Hi, the coil yards we sell to are taking the drivers out of their cranes. They need a tong that an unmanned crane can work alone: a motorised, rotating coil tong that hangs on the hook, reaches into the eye of a lying coil from both ends and lifts it. Rated load is 40 t. The coils are 1,000 to 2,250 mm wide and up to 2,500 mm across, with eyes of 508 or 610 mm, and some come off the mill at 600 °C. The feet must close to 600 mm apart and open to 2,300 mm. There is 700 mm of free aisle at each end of a coil. It must turn a coil 180° either way, the half turn within 20 s, and go from shut to wide open within 30 s. It must never let go of a hanging coil, not even in a power cut, and people at the fence must see whether it is ready, moving or faulty.

The hook is a DIN 15401 No. 25 with its swivel locked. It takes a 130 mm pin and needs 320 mm clear width around it. The crane gives us 380 V three-phase at 16 A and its fieldbus. Headroom and crane capacity are short, so stay under 3.1 m overall height and 5.5 t own mass. Every tong gets a 50 t proof load before it leaves.

We'd build about 20 a year, to order, and I want the build cost under €60,000. We have the usual heavy-fabrication shop: machining, sheet work, welding, plate cutting, painting and assembly. Foundries, forges, gear cutters, heat treaters, grinders, moulders and the drive and electrical wholesalers are all within a day's drive.

# The design

**What hangs on what**

40 t is 392 kN, so 196 kN on each foot. With 4.8 t of tong, the hook pin carries 44.8 × 9.81 = 440 kN. The legs only move empty, so I keep two load cases apart: heavy and standing still, or light and sliding. No gear tooth should ever carry the coil's weight.

A foot 330 wide leaves a chord 386 high in a 508 eye (2 × √(254² − 165²)). My foot is 149 high where it meets the leg, so the crane has more than 100 of error up and down. It reaches 260 under the coil. With the leg 285 deep and 25 of clearance beside the widest coil, it takes 570 of the 700 aisle.

**Closing to 600 under a beam that is long enough**

With the toes 600 apart, the legs' inner faces stand 1,120 apart. If the legs stay outside the beam's ends, the beam can be only 1,120 long. Two arms that pass right through it have to lie side by side, because one above the other they would add some 320 of height. Within the legs' width each is then at most 165 wide and 82 off the leg's middle, so a coil twists each with 196 × 0.082 = 16 kN m. And beside the head's 750 disc only 185 of beam is left at each end, too little for a control cabinet 200 deep.

So I leave the beam's ends open below and let the legs run into it. The beam can then be 2,054 long. Each arm stands on two bronze shoes, 470 behind the leg's face, and a tongue presses up under the top plate 290 further in. Load and leg weight now press the tongue with (196 × 340 + 12.6 × 470) / 290 = 250 kN. If the coil bears right at the leg's face, it is about 340 kN. The two tongues pass side by side.

The beam is an 80 top plate, two 40 webs and a rail inside each web. Even with the load taken at full opening, further out than any coil puts it, the bending moment is 196 × 1.28 + 12.6 × 1.41 = 269 kN m. That gives about 51 N/mm² at the lower edge, with the drive's bore and the screw holes taken out. The leg is a box of two 50 sides, an 80 face and a 50 web. The foot's root sees 78 N/mm² when the narrowest coil sits off centre and bears 190 in front of the leg.

The shoes are the most heavily pressed of the sliding pieces. The tongue is 75 off the middle, so one shoe takes more: 280 kN with the load in mid-foot, 340 kN with it at the leg. On 3,275 mm² of net bronze that is 85 to 104 N/mm², always at rest. They run on ground strips of 450 HB steel that unscrew when worn.

**One drive for both legs**

Two separate drives could leave a coil off centre and would double the motors and reducers, which works against the cost aim. One pinion between an upper and a lower rack moves both legs equally. The empty legs need about 11 kN at a friction of 0.1: reactions of 4.2 times the weight of two 1.3 t legs. Dirty ways at 0.2 would ask for an estimated 29 kN. A 300:1 helical-worm reducer rated 2,500 N m gives 2,500 / 0.072 = 34.7 kN. At 35.7 mm/s that is 1.24 kW, so a 2.2 kW motor allows for an efficiency of 56 %.

A clutch slips at 3,000 N m. If one leg alone is blocked, its rack may see 42 kN, and the inner pinion bearing about 95 kN, with the torque arm's pull of 15 kN included, against a static rating of 118. The rack pushes 185 off the arm's middle, so the tongue's nose runs on and straddles a guide bar 490 from the shoes. That holds the arm straight.

**A joint that turns under 433 kN**

A bought slewing ring of about 700 would stand 107 past each side of a 486 beam and need a wide flange of its own. I use a standard thrust bearing, 170 × 240, with a static rating of 1,960 kN, and a turned king pin that hangs on it through the slew gear. Twelve M20 screws, each drawn to 150 kN, pull the beam against the pin's foot: 1,800 kN of clamping against 433 kN.

To start the widest 40 t coil in 3 s takes 30,000 kg m² × 0.07 rad/s² = 2,100 N m, plus some 230 for the bearing. I rate the slew at 3,000 N m. Through 17 and 52 teeth the cycloidal reducer gives 981 N m, of its 1,100. A pinion directly on the gear would put the motor's axis 207 from the centre, inside a bail cheek. An idler moves it out to 321, so the 196 motor clears the cheek by 3. A larger gear instead would be about 550 across, in a head 440 wide.

The hook pin is 130 across. With the load as a point midway between the cheeks' centres, it bends to 440 × 380 / 4 / 214 = 195 N/mm². Quenched and tempered 42CrMo4 yields at 550.

**Nothing electric in the hot foot**

On the hottest coils I estimate 260 to 400 °C in the foot in steady work. The sensor heads there are passive optics on armoured glass fibre, rated 450 °C. The fibres rise through a conduit to an amplifier box at the knee, and a sole that unscrews lets them be fed in. From the knee a cable runs through an energy chain in the beam and up into the cabinet, which turns with the beam. Supply and bus pass the slew joint through a slip ring in the king pin's head.

The crane's controller hoists only while both load sensors see the coil and the coil measures 1,000 or more. It opens the legs only while neither load sensor sees it. A load sensor, 210 in front of the leg, also sees a coil with only 260 − 210 = 50 on the foot, and a blind one sees none. So hoisting also waits until the coil sensors or the encoder show that the legs have closed on the coil or to their stops, and opening until the crane's load cell shows an empty tong. The empty tong may rise without the hoisting conditions, as it must to reach a coil or leave it, but unless they hold it stops once the load cell shows more than its own weight. The treads are flat, so a coil's weight doesn't drive the legs apart, and both motors have spring-applied brakes.

**Making and assembling twenty a year**

Cast legs would need patterns for only forty pieces a year, so the structure is cut S355 plate, welded and stress-relieved. Bearing seats, rails and ceiling lanes are milled after welding, and shims under the bronze take up what is left. Gears, racks and king pin are 42CrMo4. Motors, reducers, bearings, sensors and switchgear are bought.

Both legs slide in from the ends, equally far. Then come the belly plate, the end frames and the pinion in its cartridge. The head is built aside and set on, and the twelve screws go in from above before its cap. With the legs wide open, the shoes stand over grease nipples reached from below.

**Against the brief**

- 40 t: met by calculation for the pieces worked out above, under a steady load. The beam's 51 N/mm² stands against a yield of 335, the foot's 78 against the 0.42 × 335 = 141 to which S355 stays elastic at 400 °C, and the shoes' 104 against some 250 for CuAl10Ni5Fe4. Fatigue isn't worked out yet, and needs the buyer's number of lifts a year; the welds at lugs and rails are to be tested. So is the 50 t proof load. It may press a shoe to 129 N/mm², so I would look there first.
- Coils 1,000 to 2,250 wide: met, with 140 or more on each foot once the legs have closed as far as the coil or their stops allow. The feet close to 600, but the leg faces only to 1,120, so narrower coils are locked out.
- Coils 2,500 across, eyes of 508 and 610: met. The throat is 1,372 under the belly's nipples, and with the foot at the bottom of a 610 eye the coil takes 1,250 + 257 − 149 = 1,358 of it. The flat tread touches a round eye along two edges and may mark soft wraps. Those edges are only broken by 0.4, and the radius they need is to be worked out before release.
- Opening 600 to 2,300: met at the stops, in 826 / 35.7 + 24 / 7.1 = 26.5 s, as the legs creep the last 24 at a fifth of their speed. The limit switches act within the last 24 of each leg's way, so how near to the stops the legs come in service is to be tested. Stopped there, they could miss by 2 × 24 = 48, so the switches only slow them to a creep, up to the stops. Coils narrower than 1,120 are hoisted only there.
- Aisle of 700: met, 570.
- Turning 180° each way: met by calculation, 180 / 12.1 + 3 = 17.9 s of the 20, with 3 s ramps.
- 600 °C: to be tested. I expect knee and beam to gain some 25 K in ten such lifts, so the tong must cool between long runs. Whether the yards can allow that is open: I have to ask how many hot coils come in a row, and the model has no sensor yet that stops work when the knee gets too warm.
- Never letting go: brakes and interlock are there, and the logic is to be tested on the crane, whose load cell must tell the lightest coil from none.
- Visible state: to be tested from the fence. Green, yellow and red lamps show it. In a row along the beam the first would hide the other two from the beam's end, so they stand one above another in a tower. The head reaches 466 from the slew axis. It hides a tower of 48 radius, 812 out, from up to arcsin((466 + 48) / 812) = 39° either side of the cabinet's end. So a second tower stands on the cabinet's roof, 922 out the other way, which the head hides only within 34° of the opposite end. One of the two is thus clear of the head from every side, but the beam hides them from close below, so I also need to know how near the fence stands and how high the tong passes it.
- Hook: met, 130 pin and 320 between the cheeks. Hanging the tong on it safely is missed. The pin must be drawn for that, because the bail is too low for the hook's tip to pass under it. It lies 2.7 m up on 4.8 t that can tip off feet 330 wide, so the tong needs a parking stand with a railed platform.
- Supply: met, 5.1 + 2.7 A for the motors, of 16; the bus passes the slip ring.
- Height and mass: met, 2,832 mm to the top of the cabinet's lamps, and 4.8 t.
- €60,000: not costed. That takes prices for the bought units and the shop's hours, and has to come before the first order. Plate instead of castings, one opening drive and a standard thrust bearing serve it.

**Next, as the model below doesn't have it yet**

Design the parking stand: how it keeps the tong from tipping while the pin is drawn, what carries the 4.8 t, and how high the railed platform lies. The release waits for it.

design.py (build123d, millimetres) builds the pieces and their assembly, and ends with product, the parts list, where each made piece names the folder of its shop programs. Its other words: bodies: what moves as one, the first standing still; joins: how the copies of a body hold; joints: a tree, each at 0 in the pose drawn; stops: copies that meet at the end of a range; couples: gears, screws, belts and cables; cables: drawn only; order: each copy with the way it comes from, and how far; show: about six seconds of the product at work; stands: false if it is held, hung or bolted down; mounted: what a wall, door or bench holds; carries: the load of its use; yearly: how many are made in a year; spec: the ratings, loads, sizes and flows of such a product; drives: what moves each axis; tools: tool points with their payload; unit: two parts of one bought reducer or screw. Part 1 of 5:

FILE: design.py
"""Motorised rotating coil tong for an unmanned crane, 40 t.

The head hangs on the crane hook, and the beam turns under it on a king pin. The beam's ends are open
below, so that the legs run into it when they close. Each arm stands on two shoes and presses
its tongue up against the top plate; one pinion between two racks moves both.
"""

from dataclasses import dataclass, replace
from functools import cache
from math import acos, atan2, cos, degrees, hypot, pi, radians, sin, sqrt, tan

from build123d import *


# ---------------------------------------------------------------- ratings
PAYLOAD_KG, OWN_KG = 40000, 4800
OPENING_MIN, OPENING_MAX = 600, 2300  # between the toes; for coils from 1,000 to 2,250 wide, which lie 140 or more on each tread
SLEW_RANGE = 180  # each way
MOTOR_RPM, OPEN_RATIO, SLEW_RATIO = 1420, 300, 231
OPEN_TORQUE, CLUTCH_TORQUE = 2500, 3000  # N m at the pinion: running, and slipping
SLEW_TORQUE, SLEW_PEAK = 3000, 4500  # N m at the king pin: running, and slipping

# ---------------------------------------------------------------- legs (x from the inner face, outward)
LEG_X = 1300  # inner face from the slew axis
LEG_D, LEG_W, LEG_H, LEG_T = 285, 330, 1965, 50
LEG_GAP = LEG_W - 2 * LEG_T
REACH, TREAD_Z, TOE_Z, HEEL_X = 260, 180, 90, 135  # the foot enters a coil eye of 508
INSTEP_R = 12  # an undercut against cracks, which leaves room for the coil's edge
RECESS, HEEL_H = 70, 145
SHELF_Z, SHELF_T = 1665, 40
FACE_T, TOE_T, SOLE_T, SOLE_L = 80, 30, 12, 368  # the sole comes off, for the sensors' leads
LEDGE_L, LEDGE_W, LEDGE_H, SOLE_SCREW_PITCH = 340, 30, 20, 140
SOLE_ANGLE = degrees(atan2(TOE_Z, REACH + HEEL_X))
SENSOR_D, SENSOR_PITCH, SENSOR_L, SENSOR_SUNK, SENSOR_HEAD_D = 18, 1, 48, 2, 22  # M18 x 1 barrels to IEC 60947-5-2
EYE_SENSOR_Z, COIL_SENSOR_Z = 110, 450  # with the foot in the middle of an eye of 508 or 610, the coil sensor sees the face above it
LOAD_SENSOR_X, LOAD_SENSOR_Y, DOWN_SENSOR_X, DOWN_SENSOR_Y = -210, 60, 152, 60
POCKET_D, POCKET_DEPTH, POCKET_Z = 50, 35, 85  # lets the down sensors' leads into the foot
BOX_L, BOX_W, BOX_H, BOX_LUG, BOX_LUG_T = 120, 80, 55, 20, 5  # junction boxes
KNEE_BOX_X, KNEE_BOX_Y, KNEE_CABLE_Z, WAY_D = 140, -45, 1746, 25
LEG_CONDUIT_Y, LEG_CONDUIT_L, LEADS_X = 50, 1400, (-14, -7, 0, 7, 14)  # five leads pass down it side by side

# ---------------------------------------------------------------- arms
ARM_H = 320
ARM_Z = LEG_H - ARM_H
ARM_L, ARM_BOX_L, ARM_THICK, ARM_THIN, COVER_T, ROOT_T = 545, 290, 60, 50, 30, 80
ARM_GAP = LEG_W - ARM_THICK - ARM_THIN
TONGUE_L, TONGUE_T, COPE_R, TONGUE_NIPPLE_Z = 820, 60, 6, 1910  # the tongues pass each other
TONGUE_Y = LEG_W / 2 - ARM_THICK - TONGUE_T
TONGUE_NOSE_L, TONGUE_NOSE_H, TONGUE_NOSE_R = 1020, 155, 20  # runs on into the other arm, for a guide base of 490
DIAPHRAGM_X, DIAPHRAGM_H = -270, 125
LUG_L, LUG_W, LUG_H = 150, 35, 50
SHOE_L, SHOE_T, SHOE_LIP_H, SHOE_SCREW_PITCH = 146, 10, 9, 100
PAD_L, PAD_W, PAD_SCREW_PITCH = 120, 50, 90
SEAT_L, SEAT_DEPTH = 124, 2  # milled for each pad after welding
GROOVE_DEPTH, GROOVE_FLARE = 13, (6, 2)
SLIDE_PLAY, SIDE_PLAY, SLIDE_GAP = 0.5, 1, 3  # at the bronze faces, beside the shoes' lips, and between steel faces
SHIM_T = 2  # chosen at assembly, from nothing to twice this: under the lugs to set the rack's mesh, under the pads to set the play
GREASE_D, GREASE_GROOVE_L, GREASE_GROOVE_W, GREASE_GROOVE_DEPTH = 6, 60, 4, 1
GLAND_D, GLAND_PITCH, GLAND_THREAD, GLAND_H = 16, 1.5, 8, 25

# ---------------------------------------------------------------- energy chains, from the beam to each arm
CHAIN_W, CHAIN_H, CHAIN_R, CHAIN_L, CHAIN_Y, CHAIN_Z = 30, 20, 70, 700, 25, 1926  # z of the upper run
CHAIN_END_L, CHAIN_END_T, CHAIN_SCREW_X, ANCHOR_X, ANCHOR_BLOCK_W = 50, 4, (18, 38), 80, 20
CHAIN_TUBE_L, CHAIN_TUBE_W, CHAIN_TUBE_H, CHAIN_TUBE_T = 790, 40, 50, 3  # the lower run lies on it, and the cable returns inside it
CHAIN_TUBE_TOP = CHAIN_Z - 2 * CHAIN_R - CHAIN_H / 2

# ---------------------------------------------------------------- beam
BEAM_L, BEAM_W, BEAM_H, BEAM_Z = 2054, 486, 450, 1620
BEAM_TOP = BEAM_Z + BEAM_H
FRAME_T, WEB_T, TOP_T = 12, 40, 80
MOUTH_X, INNER_Y, CEILING = BEAM_L / 2 - FRAME_T, BEAM_W / 2 - WEB_T, BEAM_TOP - TOP_T
RAIL_W, RAIL_H, RAIL_Z = 35, 62, 1590  # milled above and below after welding
SKIRT_H = 25  # each web runs on below the rim to back its rail, and the two spread a shoe's load along the beam
RAIL_TOP = RAIL_Z + RAIL_H
LANE_Y, LANE_W, LANE_DEPTH = 40, 135, 2  # milled in the ceiling after welding, parallel to the rails
TRACK_T, TRACK_W, TRACK_SCREW_X = 11.5, 27, (60, 280, 550, 770, 985)  # hard, ground strips on which the bronze runs
TRACK_Y, TRACK_TOP = LEG_W / 2 + LUG_W - TRACK_W / 2, RAIL_TOP + TRACK_T
PAD_TRACK_L, PAD_TRACK_SCREW_PITCH = 980, 150
BELLY_L, BELLY_T, BELLY_SCREW_X = 1040, 25, (-450, -170, 170, 450)  # ties the rails together, and shields the chains from the coil
RIM_D, RIM_T = 55, 25
RIB_X, RIB_D, RIB_T = 677, 40, 12
CABLE_NOTCH = 30  # in rib and housing wall
FRAME_SCREW_Y, FRAME_SCREW_Z = 100, (1680, 1720)  # two in each web stand where the lug meets the frame
STOP_L, STOP_W, STOP_H, STOP_SCREW_Z = 30, 32, 70, (1686, 1710)
DUCT_W, DUCT_H, DUCT_T, DUCT_X0, DUCT_X1 = 70, 22, 3, -840, 900  # covers the cables from the riser to the lamps
DUCT_WAY_D, DUCT_WAY_Y = 32, -12
BAR_L, BAR_W, BAR_H, BAR_SCREW_PITCH = 980, 25, 20, 155  # keeps a tongue's nose in line
CLIP_X, CLIP_L, CLIP_HEIGHT = (665, 480), 12, 2030  # under the upper rim
FEED_CABLE, SUPPLY_CABLE, MOTOR_CABLE, SIGNAL_CABLE, SENSOR_CABLE, CORES, HOSE_D = 16, 12, 10, 6, 5, 4, 8
RISER_CABLES = {  # each with its diameter, and its place off the middle of the conduit
    "supply": (SUPPLY_CABLE, 7, 13), "slew motor": (MOTOR_CABLE, 14, 1), "opening motor": (MOTOR_CABLE, 4, -7), "earth": (CORES, 13, -10),
    "bus": (SIGNAL_CABLE, -10, -15.5), "lamps": (SIGNAL_CABLE, -10, -9), "drive box": (SIGNAL_CABLE, -6, -1),
    "right leg": (SIGNAL_CABLE, -3.5, -9), "left leg": (SIGNAL_CABLE, -3.5, -15.5)}

# ---------------------------------------------------------------- opening drive
DRIVE_Y, DRIVE_Z = -390, 1855
HOOD_X0, HOOD_X1, HOOD_D, HOOD_H, HOOD_BEVEL_Y, HOOD_BEVEL_Z = -450, 170, 322, 370, 115, 65
HOOD_T, HOOD_R, WALL_T, HOOD_SCREW_Y = 4, 5, 12, (-330, -420)
RACK_M, PINION_Z, RACK_BACKLASH, RACK_PLAY = 6, 24, 0.8, 1.2  # a rack may stray 1.1 toward the pinion, and 1.2 from it
PINION_R, RACK_PITCH = RACK_M * PINION_Z / 2, pi * RACK_M
RACK_L, RACK_W, RACK_H, RACK_GAPS, RACK_SHIM = 1160, 30, 45, 55, 5
RACK_ROOT, RACK_BLANK = 400, 120  # its end from the leg's face, and from there to the first gap
RACK_SCREW_X, RACK_DOWEL_X, RACK_SCREW_Z, SHIM_L = (-100, -36), -68, -10, 100
GUIDE_L, GUIDE_W, GUIDE_H, GUIDE_SCREW_X = 180, 32, 16, 70
BEARING_D, BEARING_OD, BEARING_W = 65, 120, 23  # NJ 213
BEARING_SEAT_D = BEARING_D + 0.018  # m5
BEARING_Z, SPACER_L, INNER_LAND, OUTER_LAND = -33, 22, 78, 110  # z outward from the web's face
CLIP_Z = BEARING_Z + 2 * BEARING_W + SPACER_L
CLIP_GROOVE_D, CLIP_GROOVE_W, CLIP_T = 62, 2.65, 2.5  # DIN 471 65 x 2.5
CARTRIDGE_D, CARTRIDGE_IN, CARTRIDGE_OUT, NOSE_D, LIP_D, LIP_T = 170, 39, 39, 160, 79, 4  # the lip is a gap seal
CARTRIDGE_FLANGE_D, CARTRIDGE_FLANGE_T, CARTRIDGE_PCD = 240, 16, 205
RETAINER_T, RETAINER_BORE, RETAINER_PCD = 8, 67, 140
HOSE_ANGLE, HOSE_END_L, HOSE_Y, HOSE_Z = 210, 20, -283, 1715  # greases the bearings from outside the hood
PINION_END, PINION_W, SHAFT_D, SHOULDER_R = -72, 28, 60, 1
ENCODER_D, ENCODER_L, ENCODER_FLANGE_T, HUB_L, HUB_SCREW = 120, 26, 4, 36, (4, 6)
REDUCER_W, REDUCER_H, REDUCER_L, SLEEVE_D, WORM_D, WORM_COLLAR_Z = 160, 300, 280, 90, 40, -80
CLUTCH_L, CLUTCH_D, CLUTCH_NUT_D, CLUTCH_NUT_L = 40, 240, 140, 16
SEAT_END = CARTRIDGE_OUT + RETAINER_T + HUB_L + SLIDE_GAP
SLEEVE_L = REDUCER_W + CLUTCH_L
SHAFT_END = SEAT_END + SLEEVE_L - 1
TORQUE_R, TORQUE_ARM_T, TORQUE_EYE_D, TORQUE_EYE_L, TORQUE_POST_D, TORQUE_PIN_D = 200, 15, 80, 30, 80, 35
END_WASHER_D, END_WASHER_T = 75, 10
B5_D, B5_T, B5_SPIGOT, B5_SPIGOT_L, B5_PCD, B5_SHAFT, B5_SHAFT_L = 200, 12, 130, 3.5, 165, 24, 50  # IEC 60072 frame 90 B5
MOTOR_X, INPUT_FLANGE_T = HOOD_X1 - WALL_T - SLIDE_GAP, 14
MOTOR_D, BELL_L, FINS_END, COWL_END, COWL_D, BRAKE_END, BRAKE_D = 164, 105, 310, 350, 152, 393, 145
LIMIT_OPEN_X, LIMIT_SHUT_X, LIMIT_Z, LIMIT_OUT, DRIVE_BOX_X = -162, -175, 95, 20, -350

# ---------------------------------------------------------------- head
HEAD_L, HEAD_W, HEAD_T, HEAD_GAP = 650, 440, 50, 4
HEAD_Z = BEAM_TOP + HEAD_GAP
DISC_D, DISC_Z, DISC_T = 750, 2240, 40
DISC_TOP = DISC_Z + DISC_T
FLOOR_L, FLOOR_T, HEAD_COVER_T, HEAD_COVER_SCREW_Y = 536, 100, 12, (-120, 0, 120)
CHEEK_W, CHEEK_T, SHOULDER_H, NECK_W, NECK_H, CHEEK_H = 546, 60, 240, 340, 363, 505
PIN_D, PIN_H = 130, 405  # H11/d11, for a crane hook DIN 15401 No. 25; the rated load bends it to 195 MPa, of a yield of 550
PIN_PLAY, PIN_L, KEEPER_L, KEEPER_W, KEEPER_T, KEEPER_BITE, KEEPER_PITCH = 0.3, 470, 160, 50, 12, 15, 100
EYE_THREAD, EYE_THREAD_L, EYE_COLLAR_D, EYE_RING_D, EYE_H = 20, 30, 40, 72, 71  # DIN 580 M20, by which the pin is drawn
SOCKET_Z, SOCKET_PITCH, MOTOR_WAY_X, MOTOR_WAY_Z = 2318, 110, -118, 2380

# ---------------------------------------------------------------- slew joint
# The king pin hangs by its head on gear and thrust bearing, and twelve preloaded screws draw the beam against its foot.
KING_D, KING_HEAD_D, KING_HEAD_T, KING_FILLET, KING_BORE = 170, 240, 50, 10, 50
TURNED_R = 3  # in the other corners of pin and cap
KING_PCD, KING_SUNK, GEAR_PCD = 130, 8, 214
SPOT_D, SPOT_DEPTH = 245, 2  # top plate and floor are faced, so that the end float lies between machined faces
THRUST_OD, THRUST_WASHER_OD, THRUST_H, THRUST_WASHER_T, THRUST_SUNK = 240, 237, 55, 16.5, 48  # 81234
THRUST_Z = HEAD_Z + FLOOR_T - THRUST_SUNK
SEAL_H, SEAL_W, SEAL_SEAT_D, SEAL_SEAT_DEPTH = 8, 6.5, 252, 4  # V-rings, type L
GEAR_W, GEAR_RECESS = 50, 3
KING_Z, GEAR_TOP = BEAM_TOP - KING_SUNK, THRUST_Z + THRUST_H - GEAR_RECESS + GEAR_W
KING_SHANK = GEAR_TOP - KING_Z
KING_L = KING_SHANK + KING_HEAD_T
LOWER_BUSH_OD, LOWER_BUSH_L, BUSH_FLANGE_D, BUSH_FLANGE_T = 186, 48, 220, 7.5
UPPER_BUSH_OD, UPPER_FLANGE_D, UPPER_FLANGE_T = 254, 262, 4
BUSH_GROOVE_W, BUSH_GROOVE_DEPTH, BUSH_HOLE_D = 6, 2, 5
CAP_D, CAP_T, CAP_PCD, CAP_CROWN_D, CAP_WALL, CAP_H, CAP_ROOF = 296, 10, 278, 210, 10, 66, 14  # a slack hook rests on it
CAP_NIPPLE_R, CAP_NIPPLE_ANGLE, NOTCH_W, CAP_WAY_ANGLES = 137, 150, 10, (90, 210)
RING_D, RING_H, RING_PCD, RING_ROOM_D, RING_ROOM_DEPTH = 80, 90, 60, 84, 52  # the slip ring hangs from the cap into the pin's head
RING_STUB_L, DOG_D, DOG_L, DOG_X, DOG_DEPTH = 10, 8, 14, 33, 12  # a dog drives its rotor, with 4 of end room
SLEW_M, GEAR_Z, IDLER_Z, SLEW_PINION_Z, SLEW_BACKLASH = 6, 52, 19, 17, 0.25
IDLER_Y = -SLEW_M * (GEAR_Z + IDLER_Z) / 2
SLEW_Y = IDLER_Y - SLEW_M * (IDLER_Z + SLEW_PINION_Z) / 2
IDLER_W, IDLER_PIN_D, IDLER_BUSH_OD, IDLER_BUSH_L, SLEW_PINION_W = 42, 35, 45, 45.5, 48
YOKE_L, YOKE_W, YOKE_H, YOKE_SLOT_L, YOKE_SLOT_H, YOKE_R = 188, 80, 72, 136, 46, 7.5
YOKE_SCREW_X, YOKE_DOWEL_X, YOKE_SCREW_Y = 81, 50, -239
PLUG_D, PLUG_Z = 6, (-14, 0, 14)  # rows of graphite plugs in the idler's bush
SPLINES, SPLINE_D, SPLINE_OD, SPLINE_W, SPLINE_R = 8, 42, 48, 8, 0.5  # ISO 14, 8 x 42 x 48
MESH_Z = DISC_Z - YOKE_H / 2
CYCLO_D, CYCLO_H, CYCLO_SPIGOT, CYCLO_PCD, CYCLO_SCREW_ANGLES = 190, 45, 140, 168, (30, 150, 230, 310)
B14_PCD, OUTPUT_D, OUTPUT_NECK_D, OUTPUT_TOP = 115, 90, 60, -10  # IEC 60072 frame 90 B14
ECCENTRIC_D, ECCENTRIC_TOP, SLEW_CLUTCH_D, SLEW_CLUTCH_HUB_D = 60, 20, 80, 36
ECCENTRIC_COLLAR_D, LINING_D, COLLAR_Z = 72, 52, (4, 12)
SLEW_MOTOR_D, SLEW_NECK_D, SLEW_NECK_END, SLEW_FINS_END, SLEW_MOTOR_END = 196, 150, 68, 230, 295
DRUM_D, DRUM_H, DRUM_T = 290, 165, 3
DRUM_Z = DISC_Z - YOKE_H - DRUM_T
DRUM_BACK = -HEAD_W / 2 - 1 - SLEW_Y
LOBE_D = 280  # of the disc, inside the drum

# ---------------------------------------------------------------- fits, off the shaft but for the dowels'
RUN_FIT, SLIP_FIT, PRESS_FIT, LEAD = 0.1, 0.04, 0.06, 1
DOWEL_FIT = 0.02  # the hole that keeps a dowel is reamed so much under, and the gear's are ground so much over
CORNER_R = 2  # on the free corners of leg sides and belly plate, and in the idler's notch
EDGE_BREAK = 0.4  # x 45 degrees, on the cut edges that lie open to the hand; not drawn
HOB_CORNER = 0.2  # of the module
TOOLING_D, TOOLING_X, TOOLING_H = 9, 230, (110, 210)  # holes for the screws that hold a plate down while it is bored

# ---------------------------------------------------------------- cabinet and lamps
CAB_D, CAB_W, CAB_H, POST_H, POST_W = 200, 460, 430, 130, 35
CAB_X, CAB_Z = BEAM_L / 2 - CAB_D, BEAM_TOP + POST_H
POST_X, POST_Y = (845, 997), 210
SHELL_T, SHELL_R, SHEET_T, DOOR_FRAME_T, PANEL_T, LAND = 2, 3, 3, 5, 4, 20
GASKET_T, DOOR_GAP, DOOR_SPACER_D = 3, 2, 8  # spacers let the door squeeze the foam by a third
SHELL_D = CAB_D - DOOR_FRAME_T - DOOR_GAP - SHEET_T
DISPLAY_W, DISPLAY_H, DISPLAY_Z, BEZEL = 260, 44, 2540, 10
CONDUIT_X, CONDUIT_D, CONDUIT_T, RISER_D, CROSS_Z = 870, 50, 3, 44, 2025
PANEL_W, PANEL_H, PANEL_Z, PANEL_INSET, STANDOFF_L, STANDOFF_D = 400, 360, 2422, 12, 12, 7.1
PANEL_X = CAB_X + STANDOFF_L + PANEL_T
DIN_L, DIN_W, DIN_H, DIN_SCREW_PITCH = 180, 35, 7.5, 150  # EN 60715 top-hat rail
DIN_AT = ((95, 2510), (-95, 2340), (95, 2340))  # y and z of each rail
INVERTER_W, INVERTER_H, INVERTER_D, INVERTER_Y, INVERTER_Z = 72, 140, 135, (-140, -55), 2505
SWITCH_X, STOP_Z, ISOLATOR_Z, STEM_D, STEM_PITCH = 975, 2570, 2430, 22, 1.5  # IEC 60947-5-1 22 mm mounting
LAMP_X, LAMP_D, LAMP_FOOT_D, LAMP_FOOT_H, LENS_H = -812, 96, 88, 28, 58  # a tower of three lenses; its twin stands on the cabinet
LAMP_BASE_L, LAMP_BASE_W, LAMP_BASE_H, LAMP_SCREW_Y = 185, 156, 48, 50
LAMP_WALL_PLAY = 0.6  # a side, for the scatter of the bends and for both coats
LAMP_WAY_D, LAMP_PCD, LENS_THREAD, LENS_PITCH, LENS_THREAD_TOP, LED_D, LED_TOP = 20, 60, 84, 2, 38, 36, 192
VENT_X, VENT_Z, VENT_W, VENT_T, VENT_WAY, FAN_D, GROMMET_D = 896, (2290, 2550), 104, 4, 80, 30, 48  # in the far wall
STUD_D, STUD_L, STUD_FLANGE_T, EARTH_LUG_T, EARTH_LUG_L, EARTH_X, EARTH_Y, EARTH_Z = 6, 12, 1, 1, 22, 940, -60, 2245

# ---------------------------------------------------------------- standard parts
PITCH = {3: 0.5, 4: 0.7, 5: 0.8, 6: 1, 8: 1.25, 10: 1.5, 12: 1.75, 16: 2, 20: 2.5}  # ISO 261 coarse
CLEARANCE = {3: 3.4, 4: 4.5, 5: 5.5, 6: 6.6, 8: 9, 10: 11, 12: 13.5, 16: 17.5, 20: 22}  # ISO 273 medium
CAP_HEAD = {3: 5.5, 4: 7, 5: 8.5, 6: 10, 8: 13, 10: 16, 12: 18, 16: 24, 20: 30}
CAP_KEY = {3: 2.5, 4: 3, 5: 4, 6: 5, 8: 6, 10: 8, 12: 10, 16: 14, 20: 17}
SUNK_KEY = {3: 2, 4: 2.5, 5: 3, 6: 4, 8: 5, 10: 6, 12: 8}
CAP, SUNK = "ISO4762", "ISO10642"
KEY_W, KEY_H, KEY_DEPTH, KEY_HUB = 18, 11, 7, 4.4  # DIN 6885 for a shaft of 60
SHAFT_KEY_L = 180
MOTOR_KEY, MOTOR_KEY_DEPTH, MOTOR_KEY_HUB = (8, 7, 40), 4, 3.3  # DIN 6885 for a shaft of 24
LOCK_NUT = {4: (7, 3.2, 5), 6: (10, 5.2, 7)}  # ISO 10511: across flats, height of the hexagon, height in all

UP, DOWN, FRONT, BACK, RIGHT, LEFT = (0, 0, 1), (0, 0, -1), (0, -1, 0), (0, 1, 0), (1, 0, 0), (-1, 0, 0)
ON, UNDER = (Align.CENTER, Align.CENTER, Align.MIN), (Align.CENTER, Align.CENTER, Align.MAX)
STANDING, CORNER, ALONG = (Align.CENTER, Align.MIN), (Align.MIN, Align.MIN), (Align.MIN, Align.CENTER)
SIDES = (-1, 1)
HALF_TURN = Rot(0, 0, 180)


def at(x, y, z, out=UP):
    """A place whose z points along out. On an upright face its y points up."""
    across = (1, 0, 0) if out[2] else (-out[1], out[0], 0)
    return Plane((x, y, z), across, out).location


def lead_in(d, z, out=UP, y=0):
    """Chamfers the mouth of a bore in the part that is being built."""
    with Locations(at(0, y, z, out)):
        Cone(d / 2, d / 2 + LEAD, LEAD, align=UNDER, mode=Mode.SUBTRACT)


def ring_of(place, pcd, angles):
    return [place * Rot(0, 0, a) * Pos(pcd / 2, 0, 0) for a in angles]


@dataclass(frozen=True)
class Holes:
    """Like holes. Each place stands on a mouth, with its z pointing out of the metal."""

    places: list
    d: float
    depth: float
    pitch: float = 0
    thread: float = 0
    sink: float = 0
    reamed: bool = False


@dataclass(frozen=True)
class Screws:
    """Like screws, which clamp a thickness of grip. Each place stands on the face that takes the head."""

    kind: str
    d: int
    length: int
    grip: float
    places: list
    below: float = 0

    def clear(self, which=slice(None), start=0, depth=None):
        sink = 2.24 * self.d + 2 * self.below if self.kind == SUNK and not start else 0
        places = [p * Pos(0, 0, -start) for p in self.places[which]]
        return Holes(places, CLEARANCE[self.d], depth or self.grip - start, sink=sink)

    def tapped(self, which=slice(None), through=None):
        pitch = PITCH[self.d]
        thread = through or round(self.length + self.below - self.grip + 2 * pitch)
        places = [p * Pos(0, 0, -self.grip) for p in self.places[which]]
        return Holes(places, self.d, through or thread + round(3 * pitch), pitch, thread)

    def copies(self, *links):
        screw = make_screw(self.kind, self.d, self.length)
        return [link * p * Pos(0, 0, -self.below) * screw for link in links or [Pos()] for p in self.places]

    @property
    def bought(self):
        return {"bought": f"{self.kind} M{self.d}x{self.length}"}


def on(place, *patterns):
    """Hole patterns in the coordinates of the piece that lies at place."""
    return [replace(h, places=[place.inverse() * p for p in h.places]) for h in patterns]


def drill(patterns):
    """Cuts hole patterns into the part that is being built."""
    for h in patterns:
        with Locations(*h.places):
            Cylinder((h.d - h.pitch) / 2, h.depth, align=UNDER, mode=Mode.SUBTRACT)
            if h.thread:
                Cylinder(h.d / 2, h.thread, align=UNDER, mode=Mode.SUBTRACT)
            if h.sink:
                Cone(h.d / 2, h.sink / 2, (h.sink - h.d) / 2, align=UNDER, mode=Mode.SUBTRACT)


def sensor_holes(places, depth, thread=None):
    return Holes(places, SENSOR_D, depth, SENSOR_PITCH, thread or depth, SENSOR_HEAD_D + 2 * SENSOR_SUNK)


def tooling_holes(thickness, points):
    return [Holes([at(x, y, thickness) for x, y in points], TOOLING_D, thickness)]


def nipple_holes(places, depth):
    return Holes(places, 10, depth, 1, min(depth, 12))  # M10 x 1, DIN 71412


def section(points):
    """Half the section of a turned piece, from (diameter, z) points. A third number rounds that corner."""
    with BuildSketch(Plane.XZ) as half:
        Polygon(*[(d / 2, z) for d, z, *_ in points], align=None)
        for d, z, radius in (point for point in points if len(point) == 3):
            fillet(half.vertices().sort_by_distance((d / 2, z))[0], radius)
    return half.sketch


def groove(d, outer_d, z0, z1):
    return section([(d, z0), (outer_d, z0), (outer_d, z1), (d, z1)])


def radial(d, z, angles):
    """Places round a cylinder on z, each pointing outward."""
    return [Rot(0, 0, a) * at(d / 2, 0, z, RIGHT) for a in angles]


def sleeve(bore, d, z0, z1, lead=LEAD):
    """The section of a ring with all four edges broken."""
    return [(bore + 2 * lead, z0), (d - 2 * lead, z0), (d, z0 + lead), (d, z1 - lead),
            (d - 2 * lead, z1), (bore + 2 * lead, z1), (bore, z1 - lead), (bore, z0 + lead)]


def spur(module, teeth, backlash):
    """The outline of a hobbed involute gear of 20 degrees, with a tooth on +x."""
    pitch_r, angle, step = module * teeth / 2, radians(20), 2 * pi / teeth
    base_r, tip_r, corner = pitch_r * cos(angle), pitch_r + module, HOB_CORNER * module
    depth = 1.25 * module - corner
    aside = pi * module / 4 + backlash / 2 - depth * tan(angle) - corner / cos(angle)

    def half_tooth(r):
        roll = acos(min(base_r / r, 1))
        return (pi * module - 2 * backlash) / (4 * pitch_r) + tan(angle) - angle - tan(roll) + roll

    def point(r, a):
        return r * cos(a), r * sin(a)

    def root(slope):
        """Radius and angle of the point that the hob's corner leaves at this slope."""
        x, y = pitch_r - depth - corner * cos(slope), depth * tan(slope) + corner * sin(slope)
        return hypot(x, y), step / 2 - atan2(y, x) + (depth * tan(slope) - aside) / pitch_r

    blend = [root(radians(slope)) for slope in (0, 15, 30, 42, 52, 60, 66, 70)]
    (root_r, foot), start_r = blend[0], blend[-1][0]
    flank = [blend[-1], *[(r, half_tooth(r)) for r in (start_r + (tip_r - start_r) * (k / 6) ** 1.5 for k in range(1, 7))]]
    with BuildSketch() as wheel:
        with BuildLine():
            for a in (k * step for k in range(teeth)):
                for way in SIDES:
                    for curve in (blend, flank):
                        Spline(*[point(r, a + way * turn) for r, turn in curve])
                ThreePointArc(point(tip_r, a - half_tooth(tip_r)), point(tip_r, a), point(tip_r, a + half_tooth(tip_r)))
                ThreePointArc(point(root_r, a + foot), point(root_r, a + step / 2), point(root_r, a + step - foot))
        make_face()
    return wheel.sketch


def hub_keyway(bore, width, depth):
    """A keyway on +x, depth beyond the bore."""
    with BuildSketch() as way:
        Rectangle(bore / 2 + depth, width, align=ALONG)
    return way.sketch


def key_seat(shaft_d, depth, z, length, width):
    """The floor of a round-ended keyway on +x of a shaft along z."""
    with BuildSketch(Plane.YZ.offset(shaft_d / 2 - depth)) as seat:
        with Locations((0, z)):
            SlotOverall(length, width, rotation=90)
    return seat.sketch


# ================================================================ places: legs and arms, from the foot of the leg's face
BOTH_WAYS = (Pos(), HALF_TURN)
LEGS = [turn * Pos(LEG_X, 0, 0) for turn in BOTH_WAYS]
SHUT, OPEN = (opening / 2 + REACH - LEG_X for opening in (OPENING_MIN, OPENING_MAX))
LEG_SIDES_AT = [at(0, y, 0, FRONT) for y in (-LEG_GAP / 2, LEG_W / 2)]
LEG_FACE_AT = at(0, 0, TREAD_Z, RIGHT)
LEG_WEB_AT = at(LEG_D - RECESS - LEG_T, 0, HEEL_H, RIGHT)
SHELF_AT = at(0, 0, SHELF_Z)
HEEL_AT = at(HEEL_X, 0, 0, RIGHT)
TREAD_AT = at(TOE_T - REACH, 0, TREAD_Z - LEG_T)
TOE_AT = at(-REACH, 0, TOE_Z, RIGHT)
SOLE_AT = at(HEEL_X, 0, 0) * Rot(0, SOLE_ANGLE, 0) * Pos(-SOLE_L / 2 - SOLE_T * tan(radians(SOLE_ANGLE)) - LEAD, 0, 0)
LEDGES_AT = [SOLE_AT * Pos(0, s * (LEG_GAP - LEDGE_W) / 2, SOLE_T) for s in SIDES]
SOLE_SCREWS = Screws(SUNK, 8, 25, SOLE_T, [p * at(k * SOLE_SCREW_PITCH, 0, -SOLE_T, DOWN) for p in LEDGES_AT for k in (-1, 0, 1)])
LEG_CONDUIT_AT = at(KNEE_BOX_X, LEG_CONDUIT_Y, SHELF_Z - LEG_CONDUIT_L)
SHELF_WAY_AT = at(KNEE_BOX_X, LEG_CONDUIT_Y, SHELF_Z + SHELF_T)
THIN_SIDE_AT = at(0, ARM_THIN - LEG_W / 2, ARM_Z, FRONT)
THICK_SIDE_AT = at(0, LEG_W / 2, ARM_Z, FRONT)
TONGUE_AT = at(0, TONGUE_Y + TONGUE_T, ARM_Z, FRONT)
ROOT_AT = at(-ROOT_T, ARM_THIN - LEG_W / 2, ARM_Z, RIGHT)
DIAPHRAGM_AT = at(DIAPHRAGM_X, ARM_THIN - LEG_W / 2, LEG_H - COVER_T - DIAPHRAGM_H, RIGHT)
ARM_COVER_AT = at(-ARM_BOX_L, ARM_THIN - LEG_W / 2, LEG_H - COVER_T)
LUG_X, TONGUE_PAD_X, NOSE_SHOE_X, BAR_Y = LUG_L / 2 - ARM_L, PAD_L / 2 - TONGUE_L, PAD_L / 2 - TONGUE_NOSE_L, TONGUE_Y + TONGUE_T / 2
LUGS_AT = [at(LUG_X, s * LEG_W / 2, TRACK_TOP + SHOE_T + SHIM_T, (0, s, 0)) for s in SIDES]
SHOES_AT = [at(LUG_X, s * TRACK_Y, TRACK_TOP, DOWN) * turn for s, turn in zip(SIDES, BOTH_WAYS[::-1])]  # y points to the arm
PAD_Z, NOSE_SHOE_Z = LEG_H - SEAT_DEPTH + SHIM_T, ARM_Z + SEAT_DEPTH - SHIM_T
PADS_AT = [at(PAD_L / 2 - ARM_L, y, PAD_Z) for y in ((ARM_THIN - LEG_W) / 2, (LEG_W - ARM_THICK) / 2)]
TONGUE_PAD_AT, NOSE_SHOE_AT = at(TONGUE_PAD_X, BAR_Y, PAD_Z), at(NOSE_SHOE_X, BAR_Y, NOSE_SHOE_Z, DOWN)
UNDER_PAD, BEHIND_SHOE = Pos(0, 0, -SHIM_T), Pos(0, 0, -SHOE_T - SHIM_T)
TONGUE_NIPPLE_AT = at(-TONGUE_L, BAR_Y, TONGUE_NIPPLE_Z, LEFT)
CHAIN_TUBE_AT = at(-ROOT_T - CHAIN_TUBE_L / 2, CHAIN_Y, CHAIN_TUBE_TOP - CHAIN_TUBE_H / 2)
DRIVER_AT = at(-ROOT_T - CHAIN_TUBE_L, CHAIN_Y, CHAIN_TUBE_TOP)
ARM_GLAND_AT = at(0, CHAIN_Y, KNEE_CABLE_Z, RIGHT)
KNEE_BOX_AT = at(KNEE_BOX_X, KNEE_BOX_Y, SHELF_Z + SHELF_T)
EYE_SENSOR_AT = at(-REACH, 0, EYE_SENSOR_Z, LEFT)
COIL_SENSOR_AT = at(0, 0, COIL_SENSOR_Z, LEFT)
LOAD_SENSOR_AT = at(LOAD_SENSOR_X, LOAD_SENSOR_Y, TREAD_Z)
DOWN_SENSORS_AT = [at(DOWN_SENSOR_X, s * DOWN_SENSOR_Y, 0, DOWN) for s in SIDES]
PAD_T = CEILING + LANE_DEPTH - SLIDE_PLAY - PAD_Z
TONGUE_PAD_T, NOSE_FLOOR_T = PAD_T - TRACK_T, NOSE_SHOE_Z - SLIDE_PLAY - RAIL_Z - BAR_H


def pad_screws(length, thickness, places):
    return Screws(SUNK, 8, length, thickness + SHIM_T, [p * Pos(s * PAD_SCREW_PITCH / 2, 0, thickness) for p in places for s in SIDES], below=1)


SHOE_SCREWS = Screws(SUNK, 6, 25, SHOE_T + SHIM_T, [p * Pos(s * SHOE_SCREW_PITCH / 2, 0, 0) for p in SHOES_AT for s in SIDES], below=1)
PAD_SCREWS, TONGUE_SCREWS = pad_screws(45, PAD_T, PADS_AT), pad_screws(35, TONGUE_PAD_T, [TONGUE_PAD_AT])
NOSE_SCREWS = pad_screws(55, NOSE_FLOOR_T, [NOSE_SHOE_AT])
DRIVER_SCREWS = Screws(SUNK, 5, 12, CHAIN_END_T, [DRIVER_AT * Pos(x, 0, CHAIN_END_T) for x in CHAIN_SCREW_X])
KNEE_BOX_SCREWS = Screws(CAP, 6, 16, BOX_LUG_T, [KNEE_BOX_AT * Pos(s * (BOX_L + BOX_LUG) / 2, 0, BOX_LUG_T) for s in SIDES])

# Both racks lie at the front, the right arm's above the pinion and the left arm's below it.
# A rack's origin is on its pitch line, in the first gap, on the face toward the arm.
SHAFT_AT = at(0, -BEAM_W / 2, DRIVE_Z, FRONT)
RACK_X = RACK_ROOT + RACK_BLANK - LEG_X
RACKS_AT = [SHAFT_AT * turn * Pos(RACK_X, -PINION_R, LEG_W / 2 + RACK_SHIM - BEAM_W / 2) for turn in (HALF_TURN, Pos())]
RACK_SCREWS = Screws(SUNK, 12, 55, RACK_W + RACK_SHIM, [p * Pos(x, RACK_SCREW_Z, RACK_W) for p in RACKS_AT for x in RACK_SCREW_X])
RACK_DOWEL_D, RACK_DOWEL_L = 16, 60
RACK_DOWELS_AT = [p * Pos(RACK_DOWEL_X, RACK_SCREW_Z, RACK_W) for p in RACKS_AT]

# ================================================================ places: beam and opening drive
TOP_PLATE_AT = at(0, 0, CEILING)
FRONT_WEB_AT, REAR_WEB_AT = at(0, -INNER_Y, BEAM_Z, FRONT), at(0, INNER_Y, BEAM_Z, BACK)
RAILS_AT = [turn * at(0, RAIL_W / 2 - INNER_Y, RAIL_Z + RAIL_H / 2) for turn in BOTH_WAYS]
TRACKS_AT = [at(0, s * TRACK_Y, RAIL_TOP) * turn for s in SIDES for turn in BOTH_WAYS]
BELLY_AT = at(0, 0, RAIL_Z - BELLY_T)
RIM_Y = -(BEAM_W + RIM_D) / 2
RIM_STRIPS_AT = [at(0, RIM_Y, z) for z in (BEAM_Z + RIM_T / 2, BEAM_TOP - RIM_T / 2)]
RIM_POSTS_AT = [at(s * (BEAM_L - RIM_T) / 2, RIM_Y, BEAM_Z + BEAM_H / 2) * Rot(0, 90, 0) for s in SIDES]
RIB_AT = at(RIB_X, -BEAM_W / 2, BEAM_Z + RIM_T, RIGHT)
FRAMES_AT = [turn * at(MOUTH_X, 0, BEAM_Z, RIGHT) for turn in BOTH_WAYS]
STOPS_AT = [at(0, s * (INNER_Y - STOP_W / 2), RAIL_TOP) * turn for s, turn in zip(SIDES, BOTH_WAYS)]
DUCT_AT = at(0, 0, CEILING - DUCT_H)
DUCT_WAY_AT = at(0, DUCT_WAY_Y, CEILING - DUCT_H, DOWN)
ANCHORS_AT = [turn * at(ANCHOR_X, CHAIN_Y, CHAIN_Z + CHAIN_H / 2, DOWN) for turn in BOTH_WAYS]
MID_STROKE_X = LEG_X + (SHUT + OPEN) / 2
PAD_TRACKS_AT = [turn * at(MID_STROKE_X + TONGUE_PAD_X, BAR_Y, CEILING + LANE_DEPTH, DOWN) for turn in BOTH_WAYS]
BARS_AT = [turn * at(MID_STROKE_X + NOSE_SHOE_X, BAR_Y, RAIL_Z) for turn in BOTH_WAYS]
GUIDE_Z = PINION_R - RACK_M + RACK_H + RACK_PLAY + GUIDE_H / 2
GUIDES_AT = [at(0, -INNER_Y, DRIVE_Z + s * GUIDE_Z, FRONT) for s in SIDES]
MOTOR_WALL_AT, END_WALL_AT = (at(x, -BEAM_W / 2, DRIVE_Z, RIGHT) for x in (HOOD_X1 - WALL_T, HOOD_X0))
HOOD_AT = at(HOOD_X0, -BEAM_W / 2, DRIVE_Z, RIGHT)
PINION_AT = SHAFT_AT * Rot(0, 0, degrees((RACK_X % RACK_PITCH) / PINION_R) - 90)
BEARINGS_Z = (BEARING_Z, BEARING_Z + BEARING_W + SPACER_L)
ENCODER_AT = SHAFT_AT * Pos(0, 0, CARTRIDGE_OUT + RETAINER_T)
REDUCER_AT = at(0, DRIVE_Y, DRIVE_Z, FRONT)
SLEEVE_AT = PINION_AT * Pos(0, 0, SEAT_END)
TORQUE_POST_AT = SHAFT_AT * Pos(-TORQUE_R, 0, 0)
TORQUE_WASHER_AT = TORQUE_POST_AT * Pos(0, 0, SEAT_END + TORQUE_EYE_L)
MOTOR_AT = at(MOTOR_X, DRIVE_Y, DRIVE_Z, RIGHT)
DRIVE_BOX_AT = at(DRIVE_BOX_X, -BEAM_W / 2, DRIVE_Z, FRONT)
LIMITS_AT = [SHAFT_AT * Pos(LIMIT_OPEN_X, LIMIT_Z, 0), SHAFT_AT * Pos(LIMIT_SHUT_X, -LIMIT_Z, 0)]  # a rack's end leaves each before the stop
WEB_WAY_AT = at(CONDUIT_X, -BEAM_W / 2, CROSS_Z, FRONT)
# With the legs wide open, each shoe stands over a nipple that is reached from below.
RAIL_NIPPLES_AT = [p * at(LEG_X + OPEN + LUG_X, 0, -RAIL_H, DOWN) for p in TRACKS_AT]
BELLY_NIPPLES_AT = [turn * at(LEG_X + OPEN + NOSE_SHOE_X, BAR_Y, RAIL_Z - BELLY_T, DOWN) for turn in BOTH_WAYS]
WALL_NIPPLE_AT = at(HOOD_X0, HOSE_Y, HOSE_Z, LEFT)
HOSE_ENDS_AT = [SHAFT_AT * radial(CARTRIDGE_FLANGE_D, CARTRIDGE_FLANGE_T / 2, [HOSE_ANGLE])[0], at(HOOD_X0 + WALL_T, HOSE_Y, HOSE_Z, RIGHT)]
CLIPS_AT = [at(x, -BEAM_W / 2, CLIP_HEIGHT, FRONT) for x in CLIP_X]
CLIP_SCREWS = Screws(CAP, 5, 12, 3, [p * Pos(0, -16.5, 3) for p in CLIPS_AT])
FRAME_SCREWS = Screws(SUNK, 10, 30, FRAME_T,
                      [p * Pos(s * FRAME_SCREW_Y, BEAM_H - TOP_T / 2, FRAME_T) for p in FRAMES_AT for s in SIDES]
                      + [at(x * BEAM_L / 2, y * (BEAM_W - WEB_T) / 2, z, (x, 0, 0)) for y in SIDES for x in (1, -1) for z in FRAME_SCREW_Z])
STOP_SCREWS = Screws(CAP, 8, 55, WEB_T, [at(0, s * BEAM_W / 2, z, (0, s, 0)) for s in SIDES for z in STOP_SCREW_Z])
TRACK_SCREWS = Screws(SUNK, 8, 70, RAIL_H, [p * at(x, 0, -RAIL_H, DOWN) for p in TRACKS_AT for x in TRACK_SCREW_X], below=1)
PAD_TRACK_SCREWS = Screws(SUNK, 8, 25, TRACK_T, [p * Pos(k * PAD_TRACK_SCREW_PITCH, 0, TRACK_T) for p in PAD_TRACKS_AT for k in range(-3, 4)], below=1)
BAR_SCREWS = Screws(SUNK, 8, 35, BAR_H, [p * Pos(k * BAR_SCREW_PITCH, 0, BAR_H) for p in BARS_AT for k in range(-3, 4)], below=1)
BELLY_SCREWS = Screws(SUNK, 12, 50, BELLY_T, [BELLY_AT * at(x, s * TRACK_Y, 0, DOWN) for s in SIDES for x in BELLY_SCREW_X])
ANCHOR_SCREWS = replace(DRIVER_SCREWS, places=[p * Pos(x, 0, CHAIN_END_T) for p in ANCHORS_AT for x in CHAIN_SCREW_X])
GUIDE_SCREWS = Screws(CAP, 8, 55, WEB_T, [p * Pos(s * GUIDE_SCREW_X, 0, WEB_T) for p in GUIDES_AT for s in SIDES])
HOOD_SCREWS = Screws(CAP, 6, 16, HOOD_T, [at(x, y, DRIVE_Z - HOOD_H / 2, DOWN)
                                           for x in (HOOD_X1 - WALL_T / 2, HOOD_X0 + WALL_T / 2) for y in HOOD_SCREW_Y])
CARTRIDGE_SCREWS = Screws(CAP, 12, 35, CARTRIDGE_FLANGE_T, ring_of(SHAFT_AT * Pos(0, 0, CARTRIDGE_FLANGE_T), CARTRIDGE_PCD, range(0, 360, 60)))
RETAINER_SCREWS = Screws(CAP, 6, 25, RETAINER_T + ENCODER_FLANGE_T,
                         ring_of(ENCODER_AT * Pos(0, 0, ENCODER_FLANGE_T), RETAINER_PCD, range(45, 360, 90)))
MOTOR_SCREWS = Screws(CAP, 10, 25, B5_T, ring_of(MOTOR_AT * Pos(0, 0, B5_T), B5_PCD, range(45, 360, 90)))
TORQUE_SCREW = Screws(SUNK, 12, 35, END_WASHER_T + LEAD, [TORQUE_WASHER_AT * Pos(0, 0, END_WASHER_T)])
SHAFT_SCREW = Screws(SUNK, 12, 35, END_WASHER_T + SEAT_END + SLEEVE_L - SHAFT_END, [SLEEVE_AT * Pos(0, 0, SLEEVE_L + END_WASHER_T)])
DRIVE_BOX_SCREWS = Screws(CAP, 6, 16, BOX_LUG_T, [DRIVE_BOX_AT * Pos(s * (BOX_L + BOX_LUG) / 2, 0, BOX_LUG_T) for s in SIDES])

# ================================================================ places: head and slew drive
FLOOR_AT, DISC_AT = at(0, 0, HEAD_Z), at(0, 0, DISC_Z)
HEAD_FRONT_AT, HEAD_REAR_AT = (at(0, s * (HEAD_W / 2 - HEAD_T), HEAD_Z, (0, s, 0)) for s in SIDES)
FRONT_CHEEK_AT, REAR_CHEEK_AT = (at(0, s * (HEAD_W / 2 - CHEEK_T), DISC_TOP, (0, s, 0)) for s in SIDES)
HEAD_COVERS_AT = [turn * at(FLOOR_L / 2, 0, HEAD_Z, RIGHT) for turn in BOTH_WAYS]
HOOK_PIN_AT = at(0, -HEAD_W / 2, DISC_TOP + PIN_H, BACK)
KEEPER_AT = at(0, HEAD_W / 2, DISC_TOP + PIN_H - PIN_D / 2 + KEEPER_BITE - KEEPER_W / 2, BACK)
EYE_BOLT_AT = HOOK_PIN_AT * Pos(0, 0, PIN_L)
SOCKET_AT = at(0, HEAD_W / 2, SOCKET_Z, BACK)
MOTOR_WAY_AT = at(MOTOR_WAY_X, -HEAD_W / 2, MOTOR_WAY_Z, FRONT)
KING_AT, GEAR_AT, THRUST_AT = at(0, 0, KING_Z), at(0, 0, GEAR_TOP - GEAR_W), at(0, 0, THRUST_Z)
LOWER_BUSH_AT = at(0, 0, HEAD_Z + SPOT_DEPTH)
CAP_AT, RING_AT = at(0, 0, DISC_TOP), at(0, 0, DISC_TOP + CAP_H - CAP_ROOF - RING_H)
THRUST_SEAL_AT, BUSH_SEAL_AT = (p * at(0, 0, 0, DOWN) for p in (GEAR_AT, LOWER_BUSH_AT))
GREASE_Z = (MESH_Z, THRUST_Z + THRUST_H / 2, HEAD_Z + SPOT_DEPTH + LOWER_BUSH_L / 2)  # for the teeth, the rollers and the lower bush
HEAD_NIPPLES_AT = [at(0, HEAD_W / 2, z, BACK) for z in GREASE_Z]
CAP_NIPPLE_AT = ring_of(CAP_AT * Pos(0, 0, CAP_T), 2 * CAP_NIPPLE_R, [CAP_NIPPLE_ANGLE])[0]  # for the upper bush
CAP_WAYS_AT = radial(CAP_CROWN_D, SOCKET_Z, CAP_WAY_ANGLES)
YOKE_AT = at(0, IDLER_Y, MESH_Z)
IDLER_AT = YOKE_AT * Rot(0, 0, -90)
GEARMOTOR_AT = at(0, SLEW_Y, DISC_TOP)
SLEW_PINION_AT = at(0, SLEW_Y, MESH_Z) * Rot(0, 0, -90)
DRUM_AT = at(0, SLEW_Y, DRUM_Z)
HEAD_COVER_SCREWS = Screws(SUNK, 10, 30, HEAD_COVER_T, [p * Pos(y, FLOOR_T / 2, HEAD_COVER_T) for p in HEAD_COVERS_AT for y in HEAD_COVER_SCREW_Y])
KEEPER_SCREWS = Screws(CAP, 16, 35, KEEPER_T, [KEEPER_AT * Pos(s * KEEPER_PITCH / 2, 0, KEEPER_T) for s in SIDES])
SOCKET_SCREWS = Screws(CAP, 6, 16, BOX_LUG_T, [SOCKET_AT * Pos(s * SOCKET_PITCH / 2, 0, BOX_LUG_T) for s in SIDES])
KING_TOP_AT = KING_AT * Pos(0, 0, KING_L)
KING_SCREWS = Screws(CAP, 20, 260, KING_L, ring_of(KING_TOP_AT, KING_PCD, range(15, 360, 30)))  # each drawn to 150 kN
GEAR_SCREWS = Screws(SUNK, 8, 70, KING_HEAD_T, ring_of(KING_TOP_AT, GEAR_PCD, range(60, 360, 90)))
KING_DOWEL_D, KING_DOWEL_L, KING_DOWEL_IN = 12, 60, 25  # pressed into the pin's head, they slide into the gear and take its torque
KING_DOWELS_AT = ring_of(at(0, 0, GEAR_TOP), GEAR_PCD, range(30, 360, 90))
DOWEL_D, DOWEL_L, DOWEL_STEP_D = 16, 50, 15.5  # each stands on a step in the yoke, under the edge of the reducer
YOKE_DOWELS_AT = [at(s * YOKE_DOWEL_X, YOKE_SCREW_Y, DISC_Z) for s in SIDES]
CAP_SCREWS = Screws(SUNK, 6, 25, CAP_T, ring_of(CAP_AT * Pos(0, 0, CAP_T), CAP_PCD, range(0, 360, 60)))

RING_SCREWS = Screws(SUNK, 5, 25, CAP_ROOF, ring_of(CAP_AT * Pos(0, 0, CAP_H), RING_PCD, range(0, 360, 120)), below=1)
YOKE_SCREWS = Screws(CAP, 12, 60, DISC_T, [at(s * YOKE_SCREW_X, YOKE_SCREW_Y, DISC_TOP) for s in SIDES])
CYCLO_SCREWS = Screws(CAP, 12, 60, DISC_T, [p * Rot(180, 0, 0) for p in ring_of(at(0, SLEW_Y, DISC_Z), CYCLO_PCD, CYCLO_SCREW_ANGLES)])
SLEW_MOTOR_SCREWS = Screws(CAP, 8, 100, CYCLO_H + DISC_T - 2, ring_of(at(0, SLEW_Y, DISC_Z + 2, DOWN), B14_PCD, range(45, 360, 90)))
PINION_WASHER_AT = at(0, SLEW_Y, MESH_Z - SLEW_PINION_W / 2, DOWN)
PINION_SCREW = Screws(SUNK, 12, 35, END_WASHER_T + LEAD, [PINION_WASHER_AT * Pos(0, 0, END_WASHER_T)])
DRUM_SCREWS = Screws(CAP, 6, 16, DRUM_T, [at(s * YOKE_SCREW_X, YOKE_SCREW_Y, DRUM_Z, DOWN) for s in SIDES])

# ================================================================ places: cabinet and lamps
POSTS_AT = [at(x, s * POST_Y, BEAM_TOP) for x in POST_X for s in SIDES]
CONDUIT_AT = at(CONDUIT_X, 0, BEAM_TOP)
CAB_FLOOR_AT, SHELL_AT, ROOF_AT = (at(CAB_X, 0, CAB_Z + z) for z in (0, SHEET_T, CAB_H - SHEET_T))
DOOR_FRAME_AT, GASKET_AT, DOOR_AT = (at(CAB_X + SHELL_D + x, 0, CAB_Z + CAB_H / 2, RIGHT) for x in (0, DOOR_FRAME_T, DOOR_FRAME_T + DOOR_GAP))
DISPLAY_AT = at(CAB_X + CAB_D, 0, DISPLAY_Z, RIGHT)
PANEL_AT = at(PANEL_X - PANEL_T, 0, PANEL_Z, RIGHT)
PANEL_CORNERS = [(y * (PANEL_W / 2 - PANEL_INSET), PANEL_Z + z * (PANEL_H / 2 - PANEL_INSET)) for y in SIDES for z in SIDES]
DIN_RAILS_AT = [at(PANEL_X, y, z, RIGHT) for y, z in DIN_AT]
INVERTERS_AT = [at(PANEL_X, y, INVERTER_Z, RIGHT) for y in INVERTER_Y]
STOP_AT, ISOLATOR_AT = (at(SWITCH_X, CAB_W / 2, z, BACK) for z in (STOP_Z, ISOLATOR_Z))
LAMP_BASE_AT = at(LAMP_X - LAMP_BASE_L / 2, 0, BEAM_TOP, RIGHT)
LAMP_WALLS_AT = [LAMP_BASE_AT * Pos(0, 0, z) for z in (0, LAMP_BASE_L - WALL_T)]
LAMPS_AT = [at(LAMP_X, 0, BEAM_TOP + LAMP_BASE_H), at(CAB_X + SHELL_D / 2, 0, CAB_Z + CAB_H)]
VENTS_AT = [at(VENT_X, CAB_W / 2, z, BACK) for z in VENT_Z]
VENT_SCREWS = Screws(CAP, 4, 12, VENT_T + SHELL_T,
                     [p * Pos(x * (VENT_WAY + 12) / 2, y * (VENT_WAY + 12) / 2, VENT_T) for p in VENTS_AT for x in SIDES for y in SIDES])
VENT_NUTS_AT = [p * at(0, 0, -VENT_SCREWS.grip, DOWN) for p in VENT_SCREWS.places]
EARTHS_AT = {  # a stud on door and cabinet, a screw in beam and head, each with its lug along x
    "Cabinet door": at(CAB_X + CAB_D - SHEET_T, EARTH_Y, EARTH_Z, LEFT) * HALF_TURN, "Cabinet floor": at(EARTH_X, EARTH_Y, CAB_Z + SHEET_T) * Rot(0, 0, 90),
    "Top plate": at(EARTH_X, -10, CEILING, DOWN) * HALF_TURN, "Rear cheek": at(-70, HEAD_W / 2 - CHEEK_T, SOCKET_Z, FRONT)}
LAMP_FOOT_SCREWS = Screws(CAP, 4, 12, SHEET_T, [q for p in LAMPS_AT for q in ring_of(p * at(0, 0, -SHEET_T, DOWN), LAMP_PCD, (90, 270))])
EARTH_STUDS_AT = [EARTHS_AT["Cabinet door"], EARTHS_AT["Cabinet floor"]]
EARTH_SCREWS = Screws(CAP, STUD_D, 10, EARTH_LUG_T, [EARTHS_AT[piece] * Pos(0, 0, EARTH_LUG_T) for piece in ("Top plate", "Rear cheek")])
EARTH_LUGS_AT = {piece: p * Pos(0, 0, STUD_FLANGE_T * (p in EARTH_STUDS_AT)) for piece, p in EARTHS_AT.items()}
RISER_TOP_AT = CONDUIT_AT * Pos(0, 0, POST_H + SHEET_T)
POST_SCREWS = Screws(CAP, 8, 20, SHEET_T, [p * Pos(0, 0, POST_H + SHEET_T) for p in POSTS_AT])
DOOR_SCREWS = Screws(SUNK, 4, 10, SHEET_T + DOOR_GAP,
                     [DOOR_AT * Pos(y * (CAB_W - LAND) / 2, z * (CAB_H - LAND) / 2, SHEET_T) for y in (-1, 0, 1) for z in (-1, 0, 1) if y or z])
DOOR_SPACERS_AT = [p * Pos(0, 0, -DOOR_SCREWS.grip) for p in DOOR_SCREWS.places]
DISPLAY_SCREWS = Screws(CAP, 3, 6, SHEET_T, [DISPLAY_AT * Pos(s * (DISPLAY_W + BEZEL) / 2, 0, SHEET_T) for s in SIDES])
PANEL_SCREWS = Screws(CAP, 5, 12, PANEL_T, [at(PANEL_X, y, z, RIGHT) for y, z in PANEL_CORNERS])
DIN_SCREWS = Screws(CAP, 4, 6, 1, [p * Pos(s * DIN_SCREW_PITCH / 2, 0, 1) for p in DIN_RAILS_AT for s in SIDES])
INVERTER_SCREWS = Screws(CAP, 4, 10, BOX_LUG_T, [p * Pos(0, s * (INVERTER_H + BOX_LUG) / 2, BOX_LUG_T) for p in INVERTERS_AT for s in SIDES])
LAMP_SCREWS = Screws(SUNK, 4, 12, SHEET_T, [p * Pos(s * LAMP_SCREW_Y, LAMP_BASE_H, WALL_T / 2) * Rot(-90, 0, 0) for p in LAMP_WALLS_AT for s in SIDES])

# Devices on the rails: which rail, place along it, width, height, depth
SWITCHGEAR = {
    "Power supply": [(0, -68, 40, 110, 100)],
    "Safety relay": [(0, -34, 22.5, 100, 100)],
    "Remote IO": [(0, 15, 70, 100, 75)],
    "Brake rectifier": [(0, 65, 22.5, 80, 60), (1, 70, 22.5, 80, 60)],
    "Motor breaker": [(1, -66, 45, 90, 75)],
    "Safety contactor": [(1, -18, 45, 80, 85), (1, 30, 45, 80, 85)],
    "Terminal strip": [(2, 0, 170, 60, 50)],
}

FIRST_2, NEXT_2, LAST_2 = slice(0, 2), slice(2, 4), slice(4, 6)


# ================================================================ legs
def make_leg_side():
    with BuildPart() as side:
        with BuildSketch() as outline:
            Polygon((0, TREAD_Z), (-REACH, TREAD_Z), (-REACH, TOE_Z), (HEEL_X, 0), (LEG_D, 0), (LEG_D, LEG_H), (0, LEG_H), align=None)
            toe, *_, back = outline.vertices().group_by(Axis.X)
            fillet(toe + back, CORNER_R)
            with Locations((-INSTEP_R / sqrt(2), TREAD_Z + INSTEP_R / sqrt(2))):
                Circle(INSTEP_R, mode=Mode.SUBTRACT)
        extrude(amount=LEG_T)
    return side.part


LEG_FACE_HOLES = on(LEG_FACE_AT, sensor_holes([COIL_SENSOR_AT], FACE_T, SENSOR_L + 2 * SENSOR_SUNK))


def make_leg_face():
    with BuildPart() as face:
        with BuildSketch():
            Rectangle(LEG_GAP, SHELF_Z - TREAD_Z, align=STANDING)
        extrude(amount=FACE_T)
        drill(LEG_FACE_HOLES)
    return face.part


def make_leg_web():
    with BuildPart() as web:
        with BuildSketch():
            Rectangle(LEG_GAP, SHELF_Z - HEEL_H, align=STANDING)
        extrude(amount=LEG_T)
    return web.part


SHELF_HOLES = on(SHELF_AT, Holes([SHELF_WAY_AT], RISER_D, SHELF_T), KNEE_BOX_SCREWS.tapped())


def make_shelf():
    with BuildPart() as shelf:
        with BuildSketch():
            Rectangle(LEG_D, LEG_GAP, align=ALONG)
        extrude(amount=SHELF_T)
        drill(SHELF_HOLES)
    return shelf.part


HEEL_HOLES = on(HEEL_AT, sensor_holes(DOWN_SENSORS_AT, POCKET_Z - POCKET_D / 4, SENSOR_L + 2 * SENSOR_SUNK),
                Holes([at(HEEL_X, s * DOWN_SENSOR_Y, POCKET_Z, LEFT) for s in SIDES], POCKET_D, POCKET_DEPTH))
